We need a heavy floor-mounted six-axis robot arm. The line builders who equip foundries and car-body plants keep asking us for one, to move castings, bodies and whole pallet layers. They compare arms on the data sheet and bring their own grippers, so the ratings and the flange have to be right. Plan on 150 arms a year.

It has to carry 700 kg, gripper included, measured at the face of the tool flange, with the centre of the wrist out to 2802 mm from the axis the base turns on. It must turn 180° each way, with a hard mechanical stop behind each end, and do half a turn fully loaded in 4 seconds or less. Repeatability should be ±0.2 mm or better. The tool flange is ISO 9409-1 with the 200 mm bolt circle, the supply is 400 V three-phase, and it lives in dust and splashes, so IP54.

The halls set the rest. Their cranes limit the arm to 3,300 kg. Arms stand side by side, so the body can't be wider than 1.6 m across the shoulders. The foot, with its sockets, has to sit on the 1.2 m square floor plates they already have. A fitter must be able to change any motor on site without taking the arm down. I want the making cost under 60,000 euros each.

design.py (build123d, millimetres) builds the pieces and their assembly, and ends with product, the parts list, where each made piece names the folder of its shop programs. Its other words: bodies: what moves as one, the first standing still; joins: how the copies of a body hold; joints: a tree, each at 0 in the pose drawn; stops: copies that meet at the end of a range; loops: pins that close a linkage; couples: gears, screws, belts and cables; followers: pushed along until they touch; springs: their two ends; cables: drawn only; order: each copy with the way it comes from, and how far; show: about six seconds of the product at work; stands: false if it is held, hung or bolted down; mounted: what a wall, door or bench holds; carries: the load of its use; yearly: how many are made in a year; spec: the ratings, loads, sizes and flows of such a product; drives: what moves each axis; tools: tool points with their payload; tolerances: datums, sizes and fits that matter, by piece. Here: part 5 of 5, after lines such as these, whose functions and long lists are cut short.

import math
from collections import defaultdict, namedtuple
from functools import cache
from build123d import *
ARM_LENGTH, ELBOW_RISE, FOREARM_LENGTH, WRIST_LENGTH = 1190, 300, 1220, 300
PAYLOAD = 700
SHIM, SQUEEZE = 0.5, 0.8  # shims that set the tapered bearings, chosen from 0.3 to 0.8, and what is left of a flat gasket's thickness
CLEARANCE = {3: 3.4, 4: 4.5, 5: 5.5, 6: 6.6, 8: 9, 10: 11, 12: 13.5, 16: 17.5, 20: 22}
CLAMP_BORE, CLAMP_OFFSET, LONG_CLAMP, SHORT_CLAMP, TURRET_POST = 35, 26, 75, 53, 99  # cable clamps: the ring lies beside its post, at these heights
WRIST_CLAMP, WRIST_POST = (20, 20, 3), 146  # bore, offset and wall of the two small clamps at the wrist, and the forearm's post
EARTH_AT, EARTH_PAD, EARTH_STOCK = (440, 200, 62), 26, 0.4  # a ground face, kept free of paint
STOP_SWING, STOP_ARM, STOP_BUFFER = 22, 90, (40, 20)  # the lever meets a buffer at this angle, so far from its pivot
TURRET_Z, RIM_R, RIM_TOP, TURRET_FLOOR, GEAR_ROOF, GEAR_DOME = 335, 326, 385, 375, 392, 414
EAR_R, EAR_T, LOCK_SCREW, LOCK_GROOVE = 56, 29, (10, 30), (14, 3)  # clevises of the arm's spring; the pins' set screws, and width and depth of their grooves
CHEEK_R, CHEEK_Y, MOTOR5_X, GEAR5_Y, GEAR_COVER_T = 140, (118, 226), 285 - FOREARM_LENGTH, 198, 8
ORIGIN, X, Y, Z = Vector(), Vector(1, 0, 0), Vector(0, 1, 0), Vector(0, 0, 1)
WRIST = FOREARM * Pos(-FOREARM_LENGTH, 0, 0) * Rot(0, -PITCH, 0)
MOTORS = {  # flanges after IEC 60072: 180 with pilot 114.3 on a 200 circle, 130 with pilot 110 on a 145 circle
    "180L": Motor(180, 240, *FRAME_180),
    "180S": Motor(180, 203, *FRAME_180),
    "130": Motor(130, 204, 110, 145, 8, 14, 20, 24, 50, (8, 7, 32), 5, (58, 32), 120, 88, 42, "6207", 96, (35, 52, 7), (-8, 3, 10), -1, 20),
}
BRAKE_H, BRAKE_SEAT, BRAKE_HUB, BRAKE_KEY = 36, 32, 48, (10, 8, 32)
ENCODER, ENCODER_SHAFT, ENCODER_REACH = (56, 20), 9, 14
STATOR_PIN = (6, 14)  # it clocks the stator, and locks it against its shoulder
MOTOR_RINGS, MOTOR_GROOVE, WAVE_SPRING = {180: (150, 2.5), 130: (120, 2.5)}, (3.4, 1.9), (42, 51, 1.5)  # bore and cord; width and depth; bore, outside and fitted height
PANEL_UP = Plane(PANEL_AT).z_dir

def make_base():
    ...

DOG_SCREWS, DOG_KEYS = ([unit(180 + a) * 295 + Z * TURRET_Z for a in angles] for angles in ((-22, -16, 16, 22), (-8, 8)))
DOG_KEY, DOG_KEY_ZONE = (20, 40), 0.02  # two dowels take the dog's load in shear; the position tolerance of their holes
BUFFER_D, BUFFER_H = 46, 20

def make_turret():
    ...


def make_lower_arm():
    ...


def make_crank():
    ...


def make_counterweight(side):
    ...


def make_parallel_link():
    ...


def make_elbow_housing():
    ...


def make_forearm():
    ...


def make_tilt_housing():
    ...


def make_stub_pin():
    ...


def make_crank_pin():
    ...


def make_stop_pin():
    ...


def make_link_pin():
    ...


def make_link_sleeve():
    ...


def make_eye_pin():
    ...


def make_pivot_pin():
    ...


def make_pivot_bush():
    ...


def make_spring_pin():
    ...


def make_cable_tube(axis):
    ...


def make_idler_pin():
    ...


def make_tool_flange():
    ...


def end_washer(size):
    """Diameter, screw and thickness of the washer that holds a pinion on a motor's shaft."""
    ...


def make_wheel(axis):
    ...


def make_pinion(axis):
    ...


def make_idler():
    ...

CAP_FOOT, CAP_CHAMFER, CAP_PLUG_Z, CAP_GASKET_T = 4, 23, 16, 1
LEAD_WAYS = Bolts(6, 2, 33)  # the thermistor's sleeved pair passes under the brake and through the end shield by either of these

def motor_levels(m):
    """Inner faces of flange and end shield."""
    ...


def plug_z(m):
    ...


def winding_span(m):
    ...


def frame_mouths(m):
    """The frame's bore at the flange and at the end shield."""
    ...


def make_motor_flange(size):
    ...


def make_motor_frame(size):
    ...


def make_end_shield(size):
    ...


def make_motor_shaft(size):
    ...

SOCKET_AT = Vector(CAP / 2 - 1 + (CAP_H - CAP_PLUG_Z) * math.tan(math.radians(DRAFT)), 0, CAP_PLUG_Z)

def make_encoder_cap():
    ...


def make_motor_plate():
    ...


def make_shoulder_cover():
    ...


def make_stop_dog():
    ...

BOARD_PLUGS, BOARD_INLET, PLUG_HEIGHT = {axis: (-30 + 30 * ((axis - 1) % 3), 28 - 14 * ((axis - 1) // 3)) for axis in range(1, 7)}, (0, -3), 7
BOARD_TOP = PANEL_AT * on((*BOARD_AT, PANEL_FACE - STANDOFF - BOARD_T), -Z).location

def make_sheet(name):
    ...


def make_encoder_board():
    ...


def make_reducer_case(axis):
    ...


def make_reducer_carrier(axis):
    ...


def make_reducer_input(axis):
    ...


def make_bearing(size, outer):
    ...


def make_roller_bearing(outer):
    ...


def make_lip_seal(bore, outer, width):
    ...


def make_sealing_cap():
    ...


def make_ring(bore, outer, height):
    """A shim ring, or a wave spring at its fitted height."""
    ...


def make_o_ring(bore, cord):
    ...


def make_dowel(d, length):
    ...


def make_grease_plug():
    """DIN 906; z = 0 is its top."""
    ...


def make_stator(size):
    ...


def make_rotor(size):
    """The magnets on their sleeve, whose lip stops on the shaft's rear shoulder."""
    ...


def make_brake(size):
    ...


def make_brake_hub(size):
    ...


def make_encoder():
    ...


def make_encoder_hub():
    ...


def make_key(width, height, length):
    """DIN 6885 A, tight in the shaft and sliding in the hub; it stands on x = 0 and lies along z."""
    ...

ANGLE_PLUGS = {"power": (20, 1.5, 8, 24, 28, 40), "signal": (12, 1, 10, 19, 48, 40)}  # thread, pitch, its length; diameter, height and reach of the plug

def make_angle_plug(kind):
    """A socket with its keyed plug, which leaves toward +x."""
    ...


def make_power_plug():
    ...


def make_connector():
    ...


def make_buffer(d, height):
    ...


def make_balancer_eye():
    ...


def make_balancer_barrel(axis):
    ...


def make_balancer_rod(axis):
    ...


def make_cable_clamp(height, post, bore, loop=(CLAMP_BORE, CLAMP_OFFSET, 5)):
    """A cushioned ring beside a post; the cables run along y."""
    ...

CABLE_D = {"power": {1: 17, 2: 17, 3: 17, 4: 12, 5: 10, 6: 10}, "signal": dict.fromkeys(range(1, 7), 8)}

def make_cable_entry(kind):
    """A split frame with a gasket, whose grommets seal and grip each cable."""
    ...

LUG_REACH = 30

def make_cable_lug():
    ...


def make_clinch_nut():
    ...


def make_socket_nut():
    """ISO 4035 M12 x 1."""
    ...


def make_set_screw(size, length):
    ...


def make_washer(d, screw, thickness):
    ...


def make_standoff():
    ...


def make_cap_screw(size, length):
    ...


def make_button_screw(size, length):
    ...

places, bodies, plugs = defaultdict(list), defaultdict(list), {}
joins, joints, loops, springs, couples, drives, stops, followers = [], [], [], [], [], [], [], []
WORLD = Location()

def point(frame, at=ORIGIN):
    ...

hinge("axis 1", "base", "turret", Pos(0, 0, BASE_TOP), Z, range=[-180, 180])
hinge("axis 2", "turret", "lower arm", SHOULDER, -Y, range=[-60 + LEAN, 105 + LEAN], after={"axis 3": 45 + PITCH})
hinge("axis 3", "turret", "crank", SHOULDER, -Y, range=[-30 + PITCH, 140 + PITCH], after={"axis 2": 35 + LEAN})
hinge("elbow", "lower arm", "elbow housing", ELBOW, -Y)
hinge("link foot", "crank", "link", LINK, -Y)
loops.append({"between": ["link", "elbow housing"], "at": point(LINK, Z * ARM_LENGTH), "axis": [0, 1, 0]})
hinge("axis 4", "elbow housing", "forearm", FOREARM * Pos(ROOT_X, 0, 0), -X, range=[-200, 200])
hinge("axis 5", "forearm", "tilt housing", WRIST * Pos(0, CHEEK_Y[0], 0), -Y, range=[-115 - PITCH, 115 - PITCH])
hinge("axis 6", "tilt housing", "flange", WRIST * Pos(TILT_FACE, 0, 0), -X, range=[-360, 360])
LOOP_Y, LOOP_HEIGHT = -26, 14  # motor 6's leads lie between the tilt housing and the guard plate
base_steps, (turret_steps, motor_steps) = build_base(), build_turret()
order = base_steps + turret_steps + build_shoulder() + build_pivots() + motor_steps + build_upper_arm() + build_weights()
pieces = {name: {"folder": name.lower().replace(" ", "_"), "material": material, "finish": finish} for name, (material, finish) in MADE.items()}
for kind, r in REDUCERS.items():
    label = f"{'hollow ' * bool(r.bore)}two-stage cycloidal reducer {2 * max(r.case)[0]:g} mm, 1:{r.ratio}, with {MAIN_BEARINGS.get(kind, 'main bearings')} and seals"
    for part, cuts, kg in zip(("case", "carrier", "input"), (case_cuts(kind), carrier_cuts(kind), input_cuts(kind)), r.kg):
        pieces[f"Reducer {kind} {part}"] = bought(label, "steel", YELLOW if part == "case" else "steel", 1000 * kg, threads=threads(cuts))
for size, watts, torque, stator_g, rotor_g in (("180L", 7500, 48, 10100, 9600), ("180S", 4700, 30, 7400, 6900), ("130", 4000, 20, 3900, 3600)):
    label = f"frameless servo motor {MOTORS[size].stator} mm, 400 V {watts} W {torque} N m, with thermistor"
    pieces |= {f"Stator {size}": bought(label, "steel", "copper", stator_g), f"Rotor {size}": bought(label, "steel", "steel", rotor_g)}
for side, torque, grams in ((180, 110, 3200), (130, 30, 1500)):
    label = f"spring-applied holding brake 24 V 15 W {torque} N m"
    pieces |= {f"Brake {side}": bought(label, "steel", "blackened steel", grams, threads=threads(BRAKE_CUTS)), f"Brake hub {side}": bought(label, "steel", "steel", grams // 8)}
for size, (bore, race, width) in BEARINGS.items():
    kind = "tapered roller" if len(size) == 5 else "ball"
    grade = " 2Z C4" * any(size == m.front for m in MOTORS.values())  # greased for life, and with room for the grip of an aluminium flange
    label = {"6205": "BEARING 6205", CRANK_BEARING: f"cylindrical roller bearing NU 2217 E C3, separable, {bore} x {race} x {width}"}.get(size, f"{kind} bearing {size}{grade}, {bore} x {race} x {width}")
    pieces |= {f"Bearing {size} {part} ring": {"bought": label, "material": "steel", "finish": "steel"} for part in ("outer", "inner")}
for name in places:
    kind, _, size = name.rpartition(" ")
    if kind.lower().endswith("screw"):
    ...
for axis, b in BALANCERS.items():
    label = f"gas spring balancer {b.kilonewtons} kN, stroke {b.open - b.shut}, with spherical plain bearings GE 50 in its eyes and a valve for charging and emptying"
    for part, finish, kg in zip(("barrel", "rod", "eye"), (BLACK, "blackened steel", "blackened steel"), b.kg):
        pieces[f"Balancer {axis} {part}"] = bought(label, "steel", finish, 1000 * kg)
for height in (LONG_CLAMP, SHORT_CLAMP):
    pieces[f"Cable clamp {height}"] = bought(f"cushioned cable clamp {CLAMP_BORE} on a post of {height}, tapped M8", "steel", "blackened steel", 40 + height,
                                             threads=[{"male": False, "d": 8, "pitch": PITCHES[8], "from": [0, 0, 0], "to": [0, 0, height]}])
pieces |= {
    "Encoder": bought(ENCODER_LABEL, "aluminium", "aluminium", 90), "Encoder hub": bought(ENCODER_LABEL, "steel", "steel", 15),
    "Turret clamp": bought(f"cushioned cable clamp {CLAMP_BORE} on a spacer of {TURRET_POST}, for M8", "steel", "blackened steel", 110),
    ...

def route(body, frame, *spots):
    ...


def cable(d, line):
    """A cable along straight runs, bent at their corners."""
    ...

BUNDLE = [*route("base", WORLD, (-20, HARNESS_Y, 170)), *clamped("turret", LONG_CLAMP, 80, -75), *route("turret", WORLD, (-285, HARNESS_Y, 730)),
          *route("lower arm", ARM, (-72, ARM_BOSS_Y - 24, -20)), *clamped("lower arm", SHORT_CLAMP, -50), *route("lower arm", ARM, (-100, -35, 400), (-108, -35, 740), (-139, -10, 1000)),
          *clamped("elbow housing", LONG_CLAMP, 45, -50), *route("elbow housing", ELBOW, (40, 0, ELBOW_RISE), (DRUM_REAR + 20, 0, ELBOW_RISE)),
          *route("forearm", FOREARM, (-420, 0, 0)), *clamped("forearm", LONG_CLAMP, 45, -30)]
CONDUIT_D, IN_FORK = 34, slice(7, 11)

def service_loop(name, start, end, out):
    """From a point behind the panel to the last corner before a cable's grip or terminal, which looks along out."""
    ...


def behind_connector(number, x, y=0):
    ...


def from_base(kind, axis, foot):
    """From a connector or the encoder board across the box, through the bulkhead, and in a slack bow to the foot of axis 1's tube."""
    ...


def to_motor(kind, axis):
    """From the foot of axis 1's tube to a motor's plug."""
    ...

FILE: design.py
def in_motor(size, body, at):
    """The leads from a motor's sockets to its winding, its brake and its encoder, and from its thermistor to the encoder."""
    m = MOTORS[size]
    socket, z, coil, rear, wall = m.side / 2 - ANGLE_PLUGS["power"][2], plug_z(m), winding_span(m)[1], motor_levels(m)[1], frame_mouths(m)[1] / 2
    return [cable(3, route(body, at, (socket, 0, z + 4), (wall - 7, 0, coil - 3))), cable(3, route(body, at, (socket, 4, z - 2), (m.brake / 2, 4, z - 2))),
            cable(4, route(body, at * Pos(0, 0, m.length + CAP_PLUG_Z), X * (SOCKET_AT.X - ANGLE_PLUGS["signal"][2]), X * ENCODER[0] / 2)),
            cable(3, route(body, at, (0, wall - 7, coil - 3), (0, wall - 2.5, coil + 4), (0, wall - 2.5, rear + 3), (0, LEAD_WAYS.r - 1, rear + 3),
                           (0, LEAD_WAYS.r - 1, m.length + 2), (0, ENCODER[0] / 2 + 1, m.length + 14)))]


board_inlet, lug_end = (BOARD_TOP * Pos(*BOARD_INLET, PLUG_HEIGHT)).position, Vector(EARTH_AT) + Vector(3, -LUG_REACH, 0)
cables = [cable(10, [*service_loop("board", behind_connector(1, 43), board_inlet, -PANEL_UP), ("base", board_inlet)]),
          {**cable(5, [*service_loop("earth", behind_connector(0, -12, 9), lug_end, -Y), ("base", lug_end)]), "finish": "#7ab81e plastic"}]
cables.append(cable(CONDUIT_D, BUNDLE[IN_FORK]))  # a corrugated conduit guards the bundle where it bends at the elbow
for axis, plug in sorted(plugs.items()):
    for kind, sizes in CABLE_D.items():
        line = to_motor(kind, axis)
        cables.append(cable(sizes[axis], from_base(kind, axis, line[0][1]) + line))
    cables += in_motor(*plug["motor"])

if __name__ == "__main__":
    assembly = Compound(children=[
        *[at * make_base() for at in places["Base"]],  # Base
        *[at * make_sheet("floor lid") for at in places["Floor lid"]],  # Floor lid
        *[at * make_sheet("panel") for at in places["Connector panel"]],  # Connector panel
        *[at * make_standoff() for at in places["Standoff"]],  # Standoff
        *[at * make_clinch_nut() for at in places["Clinch nut"]],  # Clinch nut
        *[at * make_cable_lug() for at in places["Cable lug"]],  # Cable lug
        *[at * make_ring(8.4, 15, 0.8) for at in places["Toothed washer"]],  # Toothed washer
        *[at * make_cable_entry("power") for at in places["Power entry"]],  # Power entry
        *[at * make_cable_entry("signal") for at in places["Signal entry"]],  # Signal entry
        *[at * make_sheet("stop lever") for at in places["Stop lever"]],  # Stop lever
        *[at * make_stop_pin() for at in places["Stop pin"]],  # Stop pin
        *[at * make_buffer(*STOP_BUFFER) for at in places["Lever buffer"]],  # Lever buffer
        *[at * make_sheet("panel gasket") for at in places["Panel gasket"]],  # Panel gasket
        *[at * make_encoder_board() for at in places["Encoder board"]],  # Encoder board
        *[at * make_connector() for at in places["Base connector"]],  # Base connector
        *[at * make_reducer_case(1) for at in places["Reducer 1 case"]],  # Reducer 1 case
        *[at * make_reducer_carrier(1) for at in places["Reducer 1 carrier"]],  # Reducer 1 carrier
        *[at * make_reducer_input(1) for at in places["Reducer 1 input"]],  # Reducer 1 input
        *[at * make_o_ring(435.2, 3) for at in places["O-ring 435.2x3"]],  # O-ring 435.2x3
        *[at * make_dowel(8, 20) for at in places["Dowel 8x20"]],  # Dowel 8x20
        *[at * make_dowel(*DOG_KEY) for at in places["Dowel 20x40"]],  # Dowel 20x40
        *[at * make_dowel(*STATOR_PIN) for at in places["Dowel 6x14"]],  # Dowel 6x14
        *[at * make_cable_tube(1) for at in places["Cable tube 1"]],  # Cable tube 1
        *[at * make_turret() for at in places["Turret"]],  # Turret
        *[at * make_pivot_bush() for at in places["Pivot bush"]],  # Pivot bush
        *[at * make_wheel(1) for at in places["Wheel 1"]],  # Wheel 1
        *[at * make_motor_flange("180L") for at in places["Motor flange 180"]],  # Motor flange 180
        *[at * make_motor_frame("180L") for at in places["Motor frame 180L"]],  # Motor frame 180L
        *[at * make_end_shield("180L") for at in places["End shield 180"]],  # End shield 180
        *[at * make_motor_shaft("180L") for at in places["Motor shaft 180L"]],  # Motor shaft 180L
        *[at * make_rotor("180L") for at in places["Rotor 180L"]],  # Rotor 180L
        *[at * make_stator("180L") for at in places["Stator 180L"]],  # Stator 180L
        *[at * make_key(10, 8, 40) for at in places["Key 10x8x40"]],  # Key 10x8x40
        *[at * make_key(*BRAKE_KEY) for at in places["Key 10x8x32"]],  # Key 10x8x32
        *[at * make_brake("180L") for at in places["Brake 180"]],  # Brake 180
        *[at * make_brake_hub("180L") for at in places["Brake hub 180"]],  # Brake hub 180
        *[at * make_encoder() for at in places["Encoder"]],  # Encoder
        *[at * make_encoder_hub() for at in places["Encoder hub"]],  # Encoder hub
        *[at * make_lip_seal(40, 55, 8) for at in places["Lip seal 40x55x8"]],  # Lip seal 40x55x8
        *[at * make_bearing("6208", outer=True) for at in places["Bearing 6208 outer ring"]],  # Bearing 6208 outer ring
        *[at * make_bearing("6208", outer=False) for at in places["Bearing 6208 inner ring"]],  # Bearing 6208 inner ring
        *[at * make_ring(*WAVE_SPRING) for at in places["Wave spring"]],  # Wave spring
        *[at * make_bearing("6205", outer=True) for at in places["Bearing 6205 outer ring"]],  # Bearing 6205 outer ring
        *[at * make_bearing("6205", outer=False) for at in places["Bearing 6205 inner ring"]],  # Bearing 6205 inner ring
        *[at * make_cap_screw(6, 225) for at in places["Tie bolt M6x225"]],  # Tie bolt M6x225
        *[at * make_sheet("cap gasket") for at in places["Cap gasket"]],  # Cap gasket
        *[at * make_encoder_cap() for at in places["Encoder cap"]],  # Encoder cap
        *[at * make_angle_plug("signal") for at in places["Signal plug"]],  # Signal plug
        *[at * make_socket_nut() for at in places["Socket nut"]],  # Socket nut
        *[at * make_power_plug() for at in places["Power plug"]],  # Power plug
        *[at * make_o_ring(120, 2.5) for at in places["O-ring 120x2.5"]],  # O-ring 120x2.5
        *[at * make_o_ring(150, 2.5) for at in places["O-ring 150x2.5"]],  # O-ring 150x2.5
        *[at * make_pinion(1) for at in places["Pinion 1"]],  # Pinion 1
        *[at * make_washer(*end_washer("180L")) for at in places["End washer 40"]],  # End washer 40
        *[at * make_lip_seal(110, 130, 12) for at in places["Lip seal 110x130x12"]],  # Lip seal 110x130x12
        *[at * make_stop_dog() for at in places["Stop dog"]],  # Stop dog
        *[at * make_grease_plug() for at in places["Grease plug"]],  # Grease plug
        *[at * make_cable_clamp(LONG_CLAMP, TURRET_POST, CLEARANCE[8]) for at in places["Turret clamp"]],  # Turret clamp
        *[at * make_buffer(BUFFER_D, BUFFER_H) for at in places["Buffer"]],  # Buffer
        *[at * make_lower_arm() for at in places["Lower arm"]],  # Lower arm
        *[at * make_crank() for at in places["Crank"]],  # Crank
        *[at * make_parallel_link() for at in places["Parallel link"]],  # Parallel link
        *[at * make_bearing("32012", outer=True) for at in places["Bearing 32012 outer ring"]],  # Bearing 32012 outer ring
        *[at * make_bearing("32012", outer=False) for at in places["Bearing 32012 inner ring"]],  # Bearing 32012 inner ring
        *[at * make_lip_seal(70, 95, 10) for at in places["Lip seal 70x95x10"]],  # Lip seal 70x95x10
        *[at * make_link_pin() for at in places["Link pin"]],  # Link pin
        *[at * make_ring(48, 60, SHIM) for at in places["Link shim"]],  # Link shim
        *[at * make_link_sleeve() for at in places["Link sleeve"]],  # Link sleeve
        *[at * make_balancer_barrel(3) for at in places["Balancer 3 barrel"]],  # Balancer 3 barrel
        *[at * make_balancer_rod(3) for at in places["Balancer 3 rod"]],  # Balancer 3 rod
        *[at * make_balancer_eye() for at in places["Balancer 3 eye"]],  # Balancer 3 eye
        *[at * make_eye_pin() for at in places["Eye pin"]],  # Eye pin
        *[at * make_sealing_cap() for at in places["Sealing cap"]],  # Sealing cap
        *[at * make_bearing("32016", outer=True) for at in places["Bearing 32016 outer ring"]],  # Bearing 32016 outer ring
        *[at * make_bearing("32016", outer=False) for at in places["Bearing 32016 inner ring"]],  # Bearing 32016 inner ring
        *[at * make_roller_bearing(outer=True) for at in places["Bearing NU2217 outer ring"]],  # Bearing NU2217 outer ring
        *[at * make_roller_bearing(outer=False) for at in places["Bearing NU2217 inner ring"]],  # Bearing NU2217 inner ring
        *[at * make_lip_seal(110, 150, 10) for at in places["Lip seal 110x150x10"]],  # Lip seal 110x150x10
        *[at * make_crank_pin() for at in places["Crank pin"]],  # Crank pin
        *[at * make_sheet("keeper") for at in places["Keeper plate"]],  # Keeper plate
        *[at * make_lip_seal(95, 125, 10) for at in places["Lip seal 95x125x10"]],  # Lip seal 95x125x10
        *[at * make_cable_clamp(SHORT_CLAMP, SHORT_CLAMP + 4, 8) for at in places["Cable clamp 53"]],  # Cable clamp 53
        *[at * make_balancer_barrel(2) for at in places["Balancer 2 barrel"]],  # Balancer 2 barrel
        *[at * make_balancer_rod(2) for at in places["Balancer 2 rod"]],  # Balancer 2 rod
        *[at * make_balancer_eye() for at in places["Balancer 2 eye"]],  # Balancer 2 eye
        *[at * make_spring_pin() for at in places["Spring pin"]],  # Spring pin
        *[at * make_sheet("stub shim") for at in places["Stub shim"]],  # Stub shim
        *[at * make_stub_pin() for at in places["Stub pin"]],  # Stub pin
        *[at * make_reducer_case(2) for at in places["Reducer 2 case"]],  # Reducer 2 case
        *[at * make_reducer_carrier(2) for at in places["Reducer 2 carrier"]],  # Reducer 2 carrier
        *[at * make_reducer_input(2) for at in places["Reducer 2 input"]],  # Reducer 2 input
        *[at * make_o_ring(390.2, 3) for at in places["O-ring 390.2x3"]],  # O-ring 390.2x3
        *[at * make_motor_plate() for at in places["Motor plate"]],  # Motor plate
        *[at * make_shoulder_cover() for at in places["Shoulder cover"]],  # Shoulder cover
        *[at * make_pivot_pin() for at in places["Pivot pin"]],  # Pivot pin
        *[at * make_washer(62, 12, 5) for at in places["End washer 62"]],  # End washer 62
        *[at * make_elbow_housing() for at in places["Elbow housing"]],  # Elbow housing
        *[at * make_reducer_case(4) for at in places["Reducer 4 case"]],  # Reducer 4 case
        *[at * make_reducer_carrier(4) for at in places["Reducer 4 carrier"]],  # Reducer 4 carrier
        *[at * make_reducer_input(4) for at in places["Reducer 4 input"]],  # Reducer 4 input
        *[at * make_o_ring(351.2, 3) for at in places["O-ring 351.2x3"]],  # O-ring 351.2x3
        *[at * make_cable_tube(4) for at in places["Cable tube 4"]],  # Cable tube 4
        *[at * make_wheel(4) for at in places["Wheel 4"]],  # Wheel 4
        *[at * make_motor_frame("180S") for at in places["Motor frame 180S"]],  # Motor frame 180S
        *[at * make_motor_shaft("180S") for at in places["Motor shaft 180S"]],  # Motor shaft 180S
        *[at * make_rotor("180S") for at in places["Rotor 180S"]],  # Rotor 180S
        *[at * make_stator("180S") for at in places["Stator 180S"]],  # Stator 180S
        *[at * make_cap_screw(6, 188) for at in places["Tie bolt M6x188"]],  # Tie bolt M6x188
        *[at * make_angle_plug("power") for at in places["Angled power plug"]],  # Angled power plug
        *[at * make_pinion(4) for at in places["Pinion 4"]],  # Pinion 4
        *[at * make_forearm() for at in places["Forearm"]],  # Forearm
        *[at * make_reducer_case(5) for at in places["Reducer 5 case"]],  # Reducer 5 case
        *[at * make_reducer_carrier(5) for at in places["Reducer 5 carrier"]],  # Reducer 5 carrier
        *[at * make_reducer_input(5) for at in places["Reducer 5 input"]],  # Reducer 5 input
        *[at * make_o_ring(257.2, 3) for at in places["O-ring 257.2x3"]],  # O-ring 257.2x3
        *[at * make_wheel(5) for at in places["Wheel 5"]],  # Wheel 5
        *[at * make_idler_pin() for at in places["Idler pin"]],  # Idler pin
        *[at * make_idler() for at in places["Idler"]],  # Idler
        *[at * make_motor_flange("130") for at in places["Motor flange 130"]],  # Motor flange 130
        *[at * make_motor_frame("130") for at in places["Motor frame 130"]],  # Motor frame 130
        *[at * make_end_shield("130") for at in places["End shield 130"]],  # End shield 130
        *[at * make_motor_shaft("130") for at in places["Motor shaft 130"]],  # Motor shaft 130
        *[at * make_rotor("130") for at in places["Rotor 130"]],  # Rotor 130
        *[at * make_stator("130") for at in places["Stator 130"]],  # Stator 130
        *[at * make_key(8, 7, 32) for at in places["Key 8x7x32"]],  # Key 8x7x32
        *[at * make_brake("130") for at in places["Brake 130"]],  # Brake 130
        *[at * make_brake_hub("130") for at in places["Brake hub 130"]],  # Brake hub 130
        *[at * make_lip_seal(35, 52, 7) for at in places["Lip seal 35x52x7"]],  # Lip seal 35x52x7
        *[at * make_bearing("6207", outer=True) for at in places["Bearing 6207 outer ring"]],  # Bearing 6207 outer ring
        *[at * make_bearing("6207", outer=False) for at in places["Bearing 6207 inner ring"]],  # Bearing 6207 inner ring
        *[at * make_cap_screw(5, 192) for at in places["Tie bolt M5x192"]],  # Tie bolt M5x192
        *[at * make_pinion(5) for at in places["Pinion 5"]],  # Pinion 5
        *[at * make_washer(*end_washer("130")) for at in places["End washer 30"]],  # End washer 30
        *[at * make_cable_clamp(LONG_CLAMP, LONG_CLAMP + 4, 8) for at in places["Cable clamp 75"]],  # Cable clamp 75
        *[at * make_cable_clamp(CHEEK_Y[0] - LOOP_Y, WRIST_POST, CLEARANCE[8], WRIST_CLAMP) for at in places["Forearm clamp"]],  # Forearm clamp
        *[at * make_cable_clamp(LOOP_HEIGHT, LOOP_HEIGHT, CLEARANCE[8], WRIST_CLAMP) for at in places["Wrist clamp"]],  # Wrist clamp
        *[at * make_lip_seal(70, 90, 10) for at in places["Lip seal 70x90x10"]],  # Lip seal 70x90x10
        *[at * make_reducer_case(6) for at in places["Reducer 6 case"]],  # Reducer 6 case
        *[at * make_reducer_carrier(6) for at in places["Reducer 6 carrier"]],  # Reducer 6 carrier
        *[at * make_reducer_input(6) for at in places["Reducer 6 input"]],  # Reducer 6 input
        *[at * make_o_ring(185.2, 3) for at in places["O-ring 185.2x3"]],  # O-ring 185.2x3
        *[at * make_wheel(6) for at in places["Wheel 6"]],  # Wheel 6
        *[at * make_pinion(6) for at in places["Pinion 6"]],  # Pinion 6
        *[at * make_tilt_housing() for at in places["Tilt housing"]],  # Tilt housing
        *[at * make_tool_flange() for at in places["Tool flange"]],  # Tool flange
        *[at * make_sheet("flange cap") for at in places["Flange cap"]],  # Flange cap
        *[at * make_sheet("guard") for at in places["Guard plate"]],  # Guard plate
        *[at * make_bearing("3205", outer=True) for at in places["Bearing 3205 outer ring"]],  # Bearing 3205 outer ring
        *[at * make_bearing("3205", outer=False) for at in places["Bearing 3205 inner ring"]],  # Bearing 3205 inner ring
        *[at * make_washer(30, 6, 2) for at in places["Idler washer"]],  # Idler washer
        *[at * make_sheet("gear gasket") for at in places["Gear gasket"]],  # Gear gasket
        *[at * make_sheet("gear cover") for at in places["Gear cover"]],  # Gear cover
        *[at * make_sheet("pointer") for at in places["Zero pointer"]],  # Zero pointer
        *[at * make_counterweight(-1) for at in places["Near counterweight"]],  # Near counterweight
        *[at * make_counterweight(1) for at in places["Far counterweight"]],  # Far counterweight
        *[at * make_cap_screw(3, 8) for at in places["Screw M3x8"]],  # Screw M3x8
        *[at * make_cap_screw(3, 25) for at in places["Screw M3x25"]],  # Screw M3x25
        *[at * make_cap_screw(4, 10) for at in places["Screw M4x10"]],  # Screw M4x10
        *[at * make_button_screw(4, 10) for at in places["Button screw M4x10"]],  # Button screw M4x10
        *[at * make_cap_screw(4, 12) for at in places["Screw M4x12"]],  # Screw M4x12
        *[at * make_cap_screw(5, 12) for at in places["Screw M5x12"]],  # Screw M5x12
        *[at * make_cap_screw(5, 16) for at in places["Screw M5x16"]],  # Screw M5x16
        *[at * make_cap_screw(5, 25) for at in places["Screw M5x25"]],  # Screw M5x25
        *[at * make_button_screw(5, 16) for at in places["Painted button screw M5x16"]],  # Painted button screw M5x16
        *[at * make_cap_screw(5, 35) for at in places["Screw M5x35"]],  # Screw M5x35
        *[at * make_button_screw(6, 12) for at in places["Button screw M6x12"]],  # Button screw M6x12
        *[at * make_cap_screw(6, 16) for at in places["Screw M6x16"]],  # Screw M6x16
        *[at * make_button_screw(6, 20) for at in places["Button screw M6x20"]],  # Button screw M6x20
        *[at * make_cap_screw(6, 25) for at in places["Screw M6x25"]],  # Screw M6x25
        *[at * make_cap_screw(6, 30) for at in places["Screw M6x30"]],  # Screw M6x30
        *[at * make_cap_screw(8, 16) for at in places["Screw M8x16"]],  # Screw M8x16
        *[at * make_button_screw(8, 16) for at in places["Button screw M8x16"]],  # Button screw M8x16
        *[at * make_cap_screw(8, 20) for at in places["Painted screw M8x20"]],  # Painted screw M8x20
        *[at * make_cap_screw(8, 20) for at in places["Screw M8x20"]],  # Screw M8x20
        *[at * make_cap_screw(8, 25) for at in places["Screw M8x25"]],  # Screw M8x25
        *[at * make_cap_screw(8, 35) for at in places["Screw M8x35"]],  # Screw M8x35
        *[at * make_cap_screw(8, 40) for at in places["Screw M8x40"]],  # Screw M8x40
        *[at * make_cap_screw(8, 45) for at in places["Screw M8x45"]],  # Screw M8x45
        *[at * make_cap_screw(8, 50) for at in places["Screw M8x50"]],  # Screw M8x50
        *[at * make_cap_screw(8, 110) for at in places["Screw M8x110"]],  # Screw M8x110
        *[at * make_cap_screw(8, 160) for at in places["Screw M8x160"]],  # Screw M8x160
        *[at * make_cap_screw(10, 20) for at in places["Screw M10x20"]],  # Screw M10x20
        *[at * make_cap_screw(10, 25) for at in places["Painted screw M10x25"]],  # Painted screw M10x25
        *[at * make_set_screw(*LOCK_SCREW) for at in places["Set screw M10x30"]],  # Set screw M10x30
        *[at * make_cap_screw(10, 40) for at in places["Screw M10x40"]],  # Screw M10x40
        *[at * make_cap_screw(12, 25) for at in places["Screw M12x25"]],  # Screw M12x25
        *[at * make_cap_screw(12, 30) for at in places["Screw M12x30"]],  # Screw M12x30
        *[at * make_cap_screw(12, 35) for at in places["Painted screw M12x35"]],  # Painted screw M12x35
        *[at * make_cap_screw(12, 35) for at in places["Screw M12x35"]],  # Screw M12x35
        *[at * make_cap_screw(12, 50) for at in places["Painted screw M12x50"]],  # Painted screw M12x50
        *[at * make_cap_screw(12, 70) for at in places["Screw M12x70"]],  # Screw M12x70
        *[at * make_cap_screw(12, 80) for at in places["Screw M12x80"]],  # Screw M12x80
        *[at * make_cap_screw(12, 110) for at in places["Screw M12x110"]],  # Screw M12x110
        *[at * make_cap_screw(16, 45) for at in places["Screw M16x45"]],  # Screw M16x45
        *[at * make_cap_screw(16, 70) for at in places["Screw M16x70"]],  # Screw M16x70
        *[at * make_cap_screw(16, 110) for at in places["Screw M16x110"]],  # Screw M16x110
        *[at * make_cap_screw(16, 130) for at in places["Screw M16x130"]],  # Screw M16x130
        *[at * make_cap_screw(20, 170) for at in places["Screw M20x170"]],  # Screw M20x170
        *[at * make_cap_screw(20, 240) for at in places["Screw M20x240"]],  # Screw M20x240
    ])

product = {
    "name": "Heavy six-axis arm with parallel link, 700 kg",
    "yearly": 150,
    "pieces": pieces,
    "bodies": dict(bodies),
    "joins": joins,
    "joints": joints,
    "loops": loops,
    "springs": springs,
    "couples": couples,
    "stops": stops,
    "followers": followers,
    "drives": sorted(drives, key=lambda d: d["joint"]),
    "tools": [{"on": "Tool flange-1", "at": point(WRIST, (-WRIST_LENGTH, 0, 0)), "payload_kg": PAYLOAD}],
    "tolerances": {name: {"features": [{"at": point(WORLD, p + Z * z), "d": DOG_KEY[0], "size": "H7", "position": DOG_KEY_ZONE} for p in DOG_KEYS]}
                   for name, z in (("Turret", DOG_KEY[1] / 4), ("Stop dog", -TURRET_Z - DOG_KEY[1] / 4))},
    "cables": cables,
    "order": order,
    "show": [
        {"move": {"axis 1": -40, "axis 2": 62, "axis 3": 48, "axis 5": 42}, "seconds": 1.6},
        {"move": {"axis 2": 28, "axis 3": 15, "axis 5": 75, "axis 6": 90}, "seconds": 1.0},
        {"move": {"axis 1": 140, "axis 6": -270}, "seconds": 2.4},
        {"move": {"axis 2": 55, "axis 3": 35, "axis 4": 120, "axis 5": -50}, "seconds": 1.8},
        {"move": {"axis 1": 0, "axis 2": 0, "axis 3": 0, "axis 4": 0, "axis 5": 0, "axis 6": 0}, "seconds": 2.0},
    ],
    "carries": [{"on": ["Tool flange-1"], "newtons": round(9.81 * PAYLOAD, -1)}],
    "stands": False,  # it is bolted to the floor, inside a fence with an interlocked gate
    "mounted": ["Base-1"],
    "spec": {"grams": 2930000, "volts": 400, "ip": 54, "mates": [["Tool flange-1", "PCD 200"]]},
}
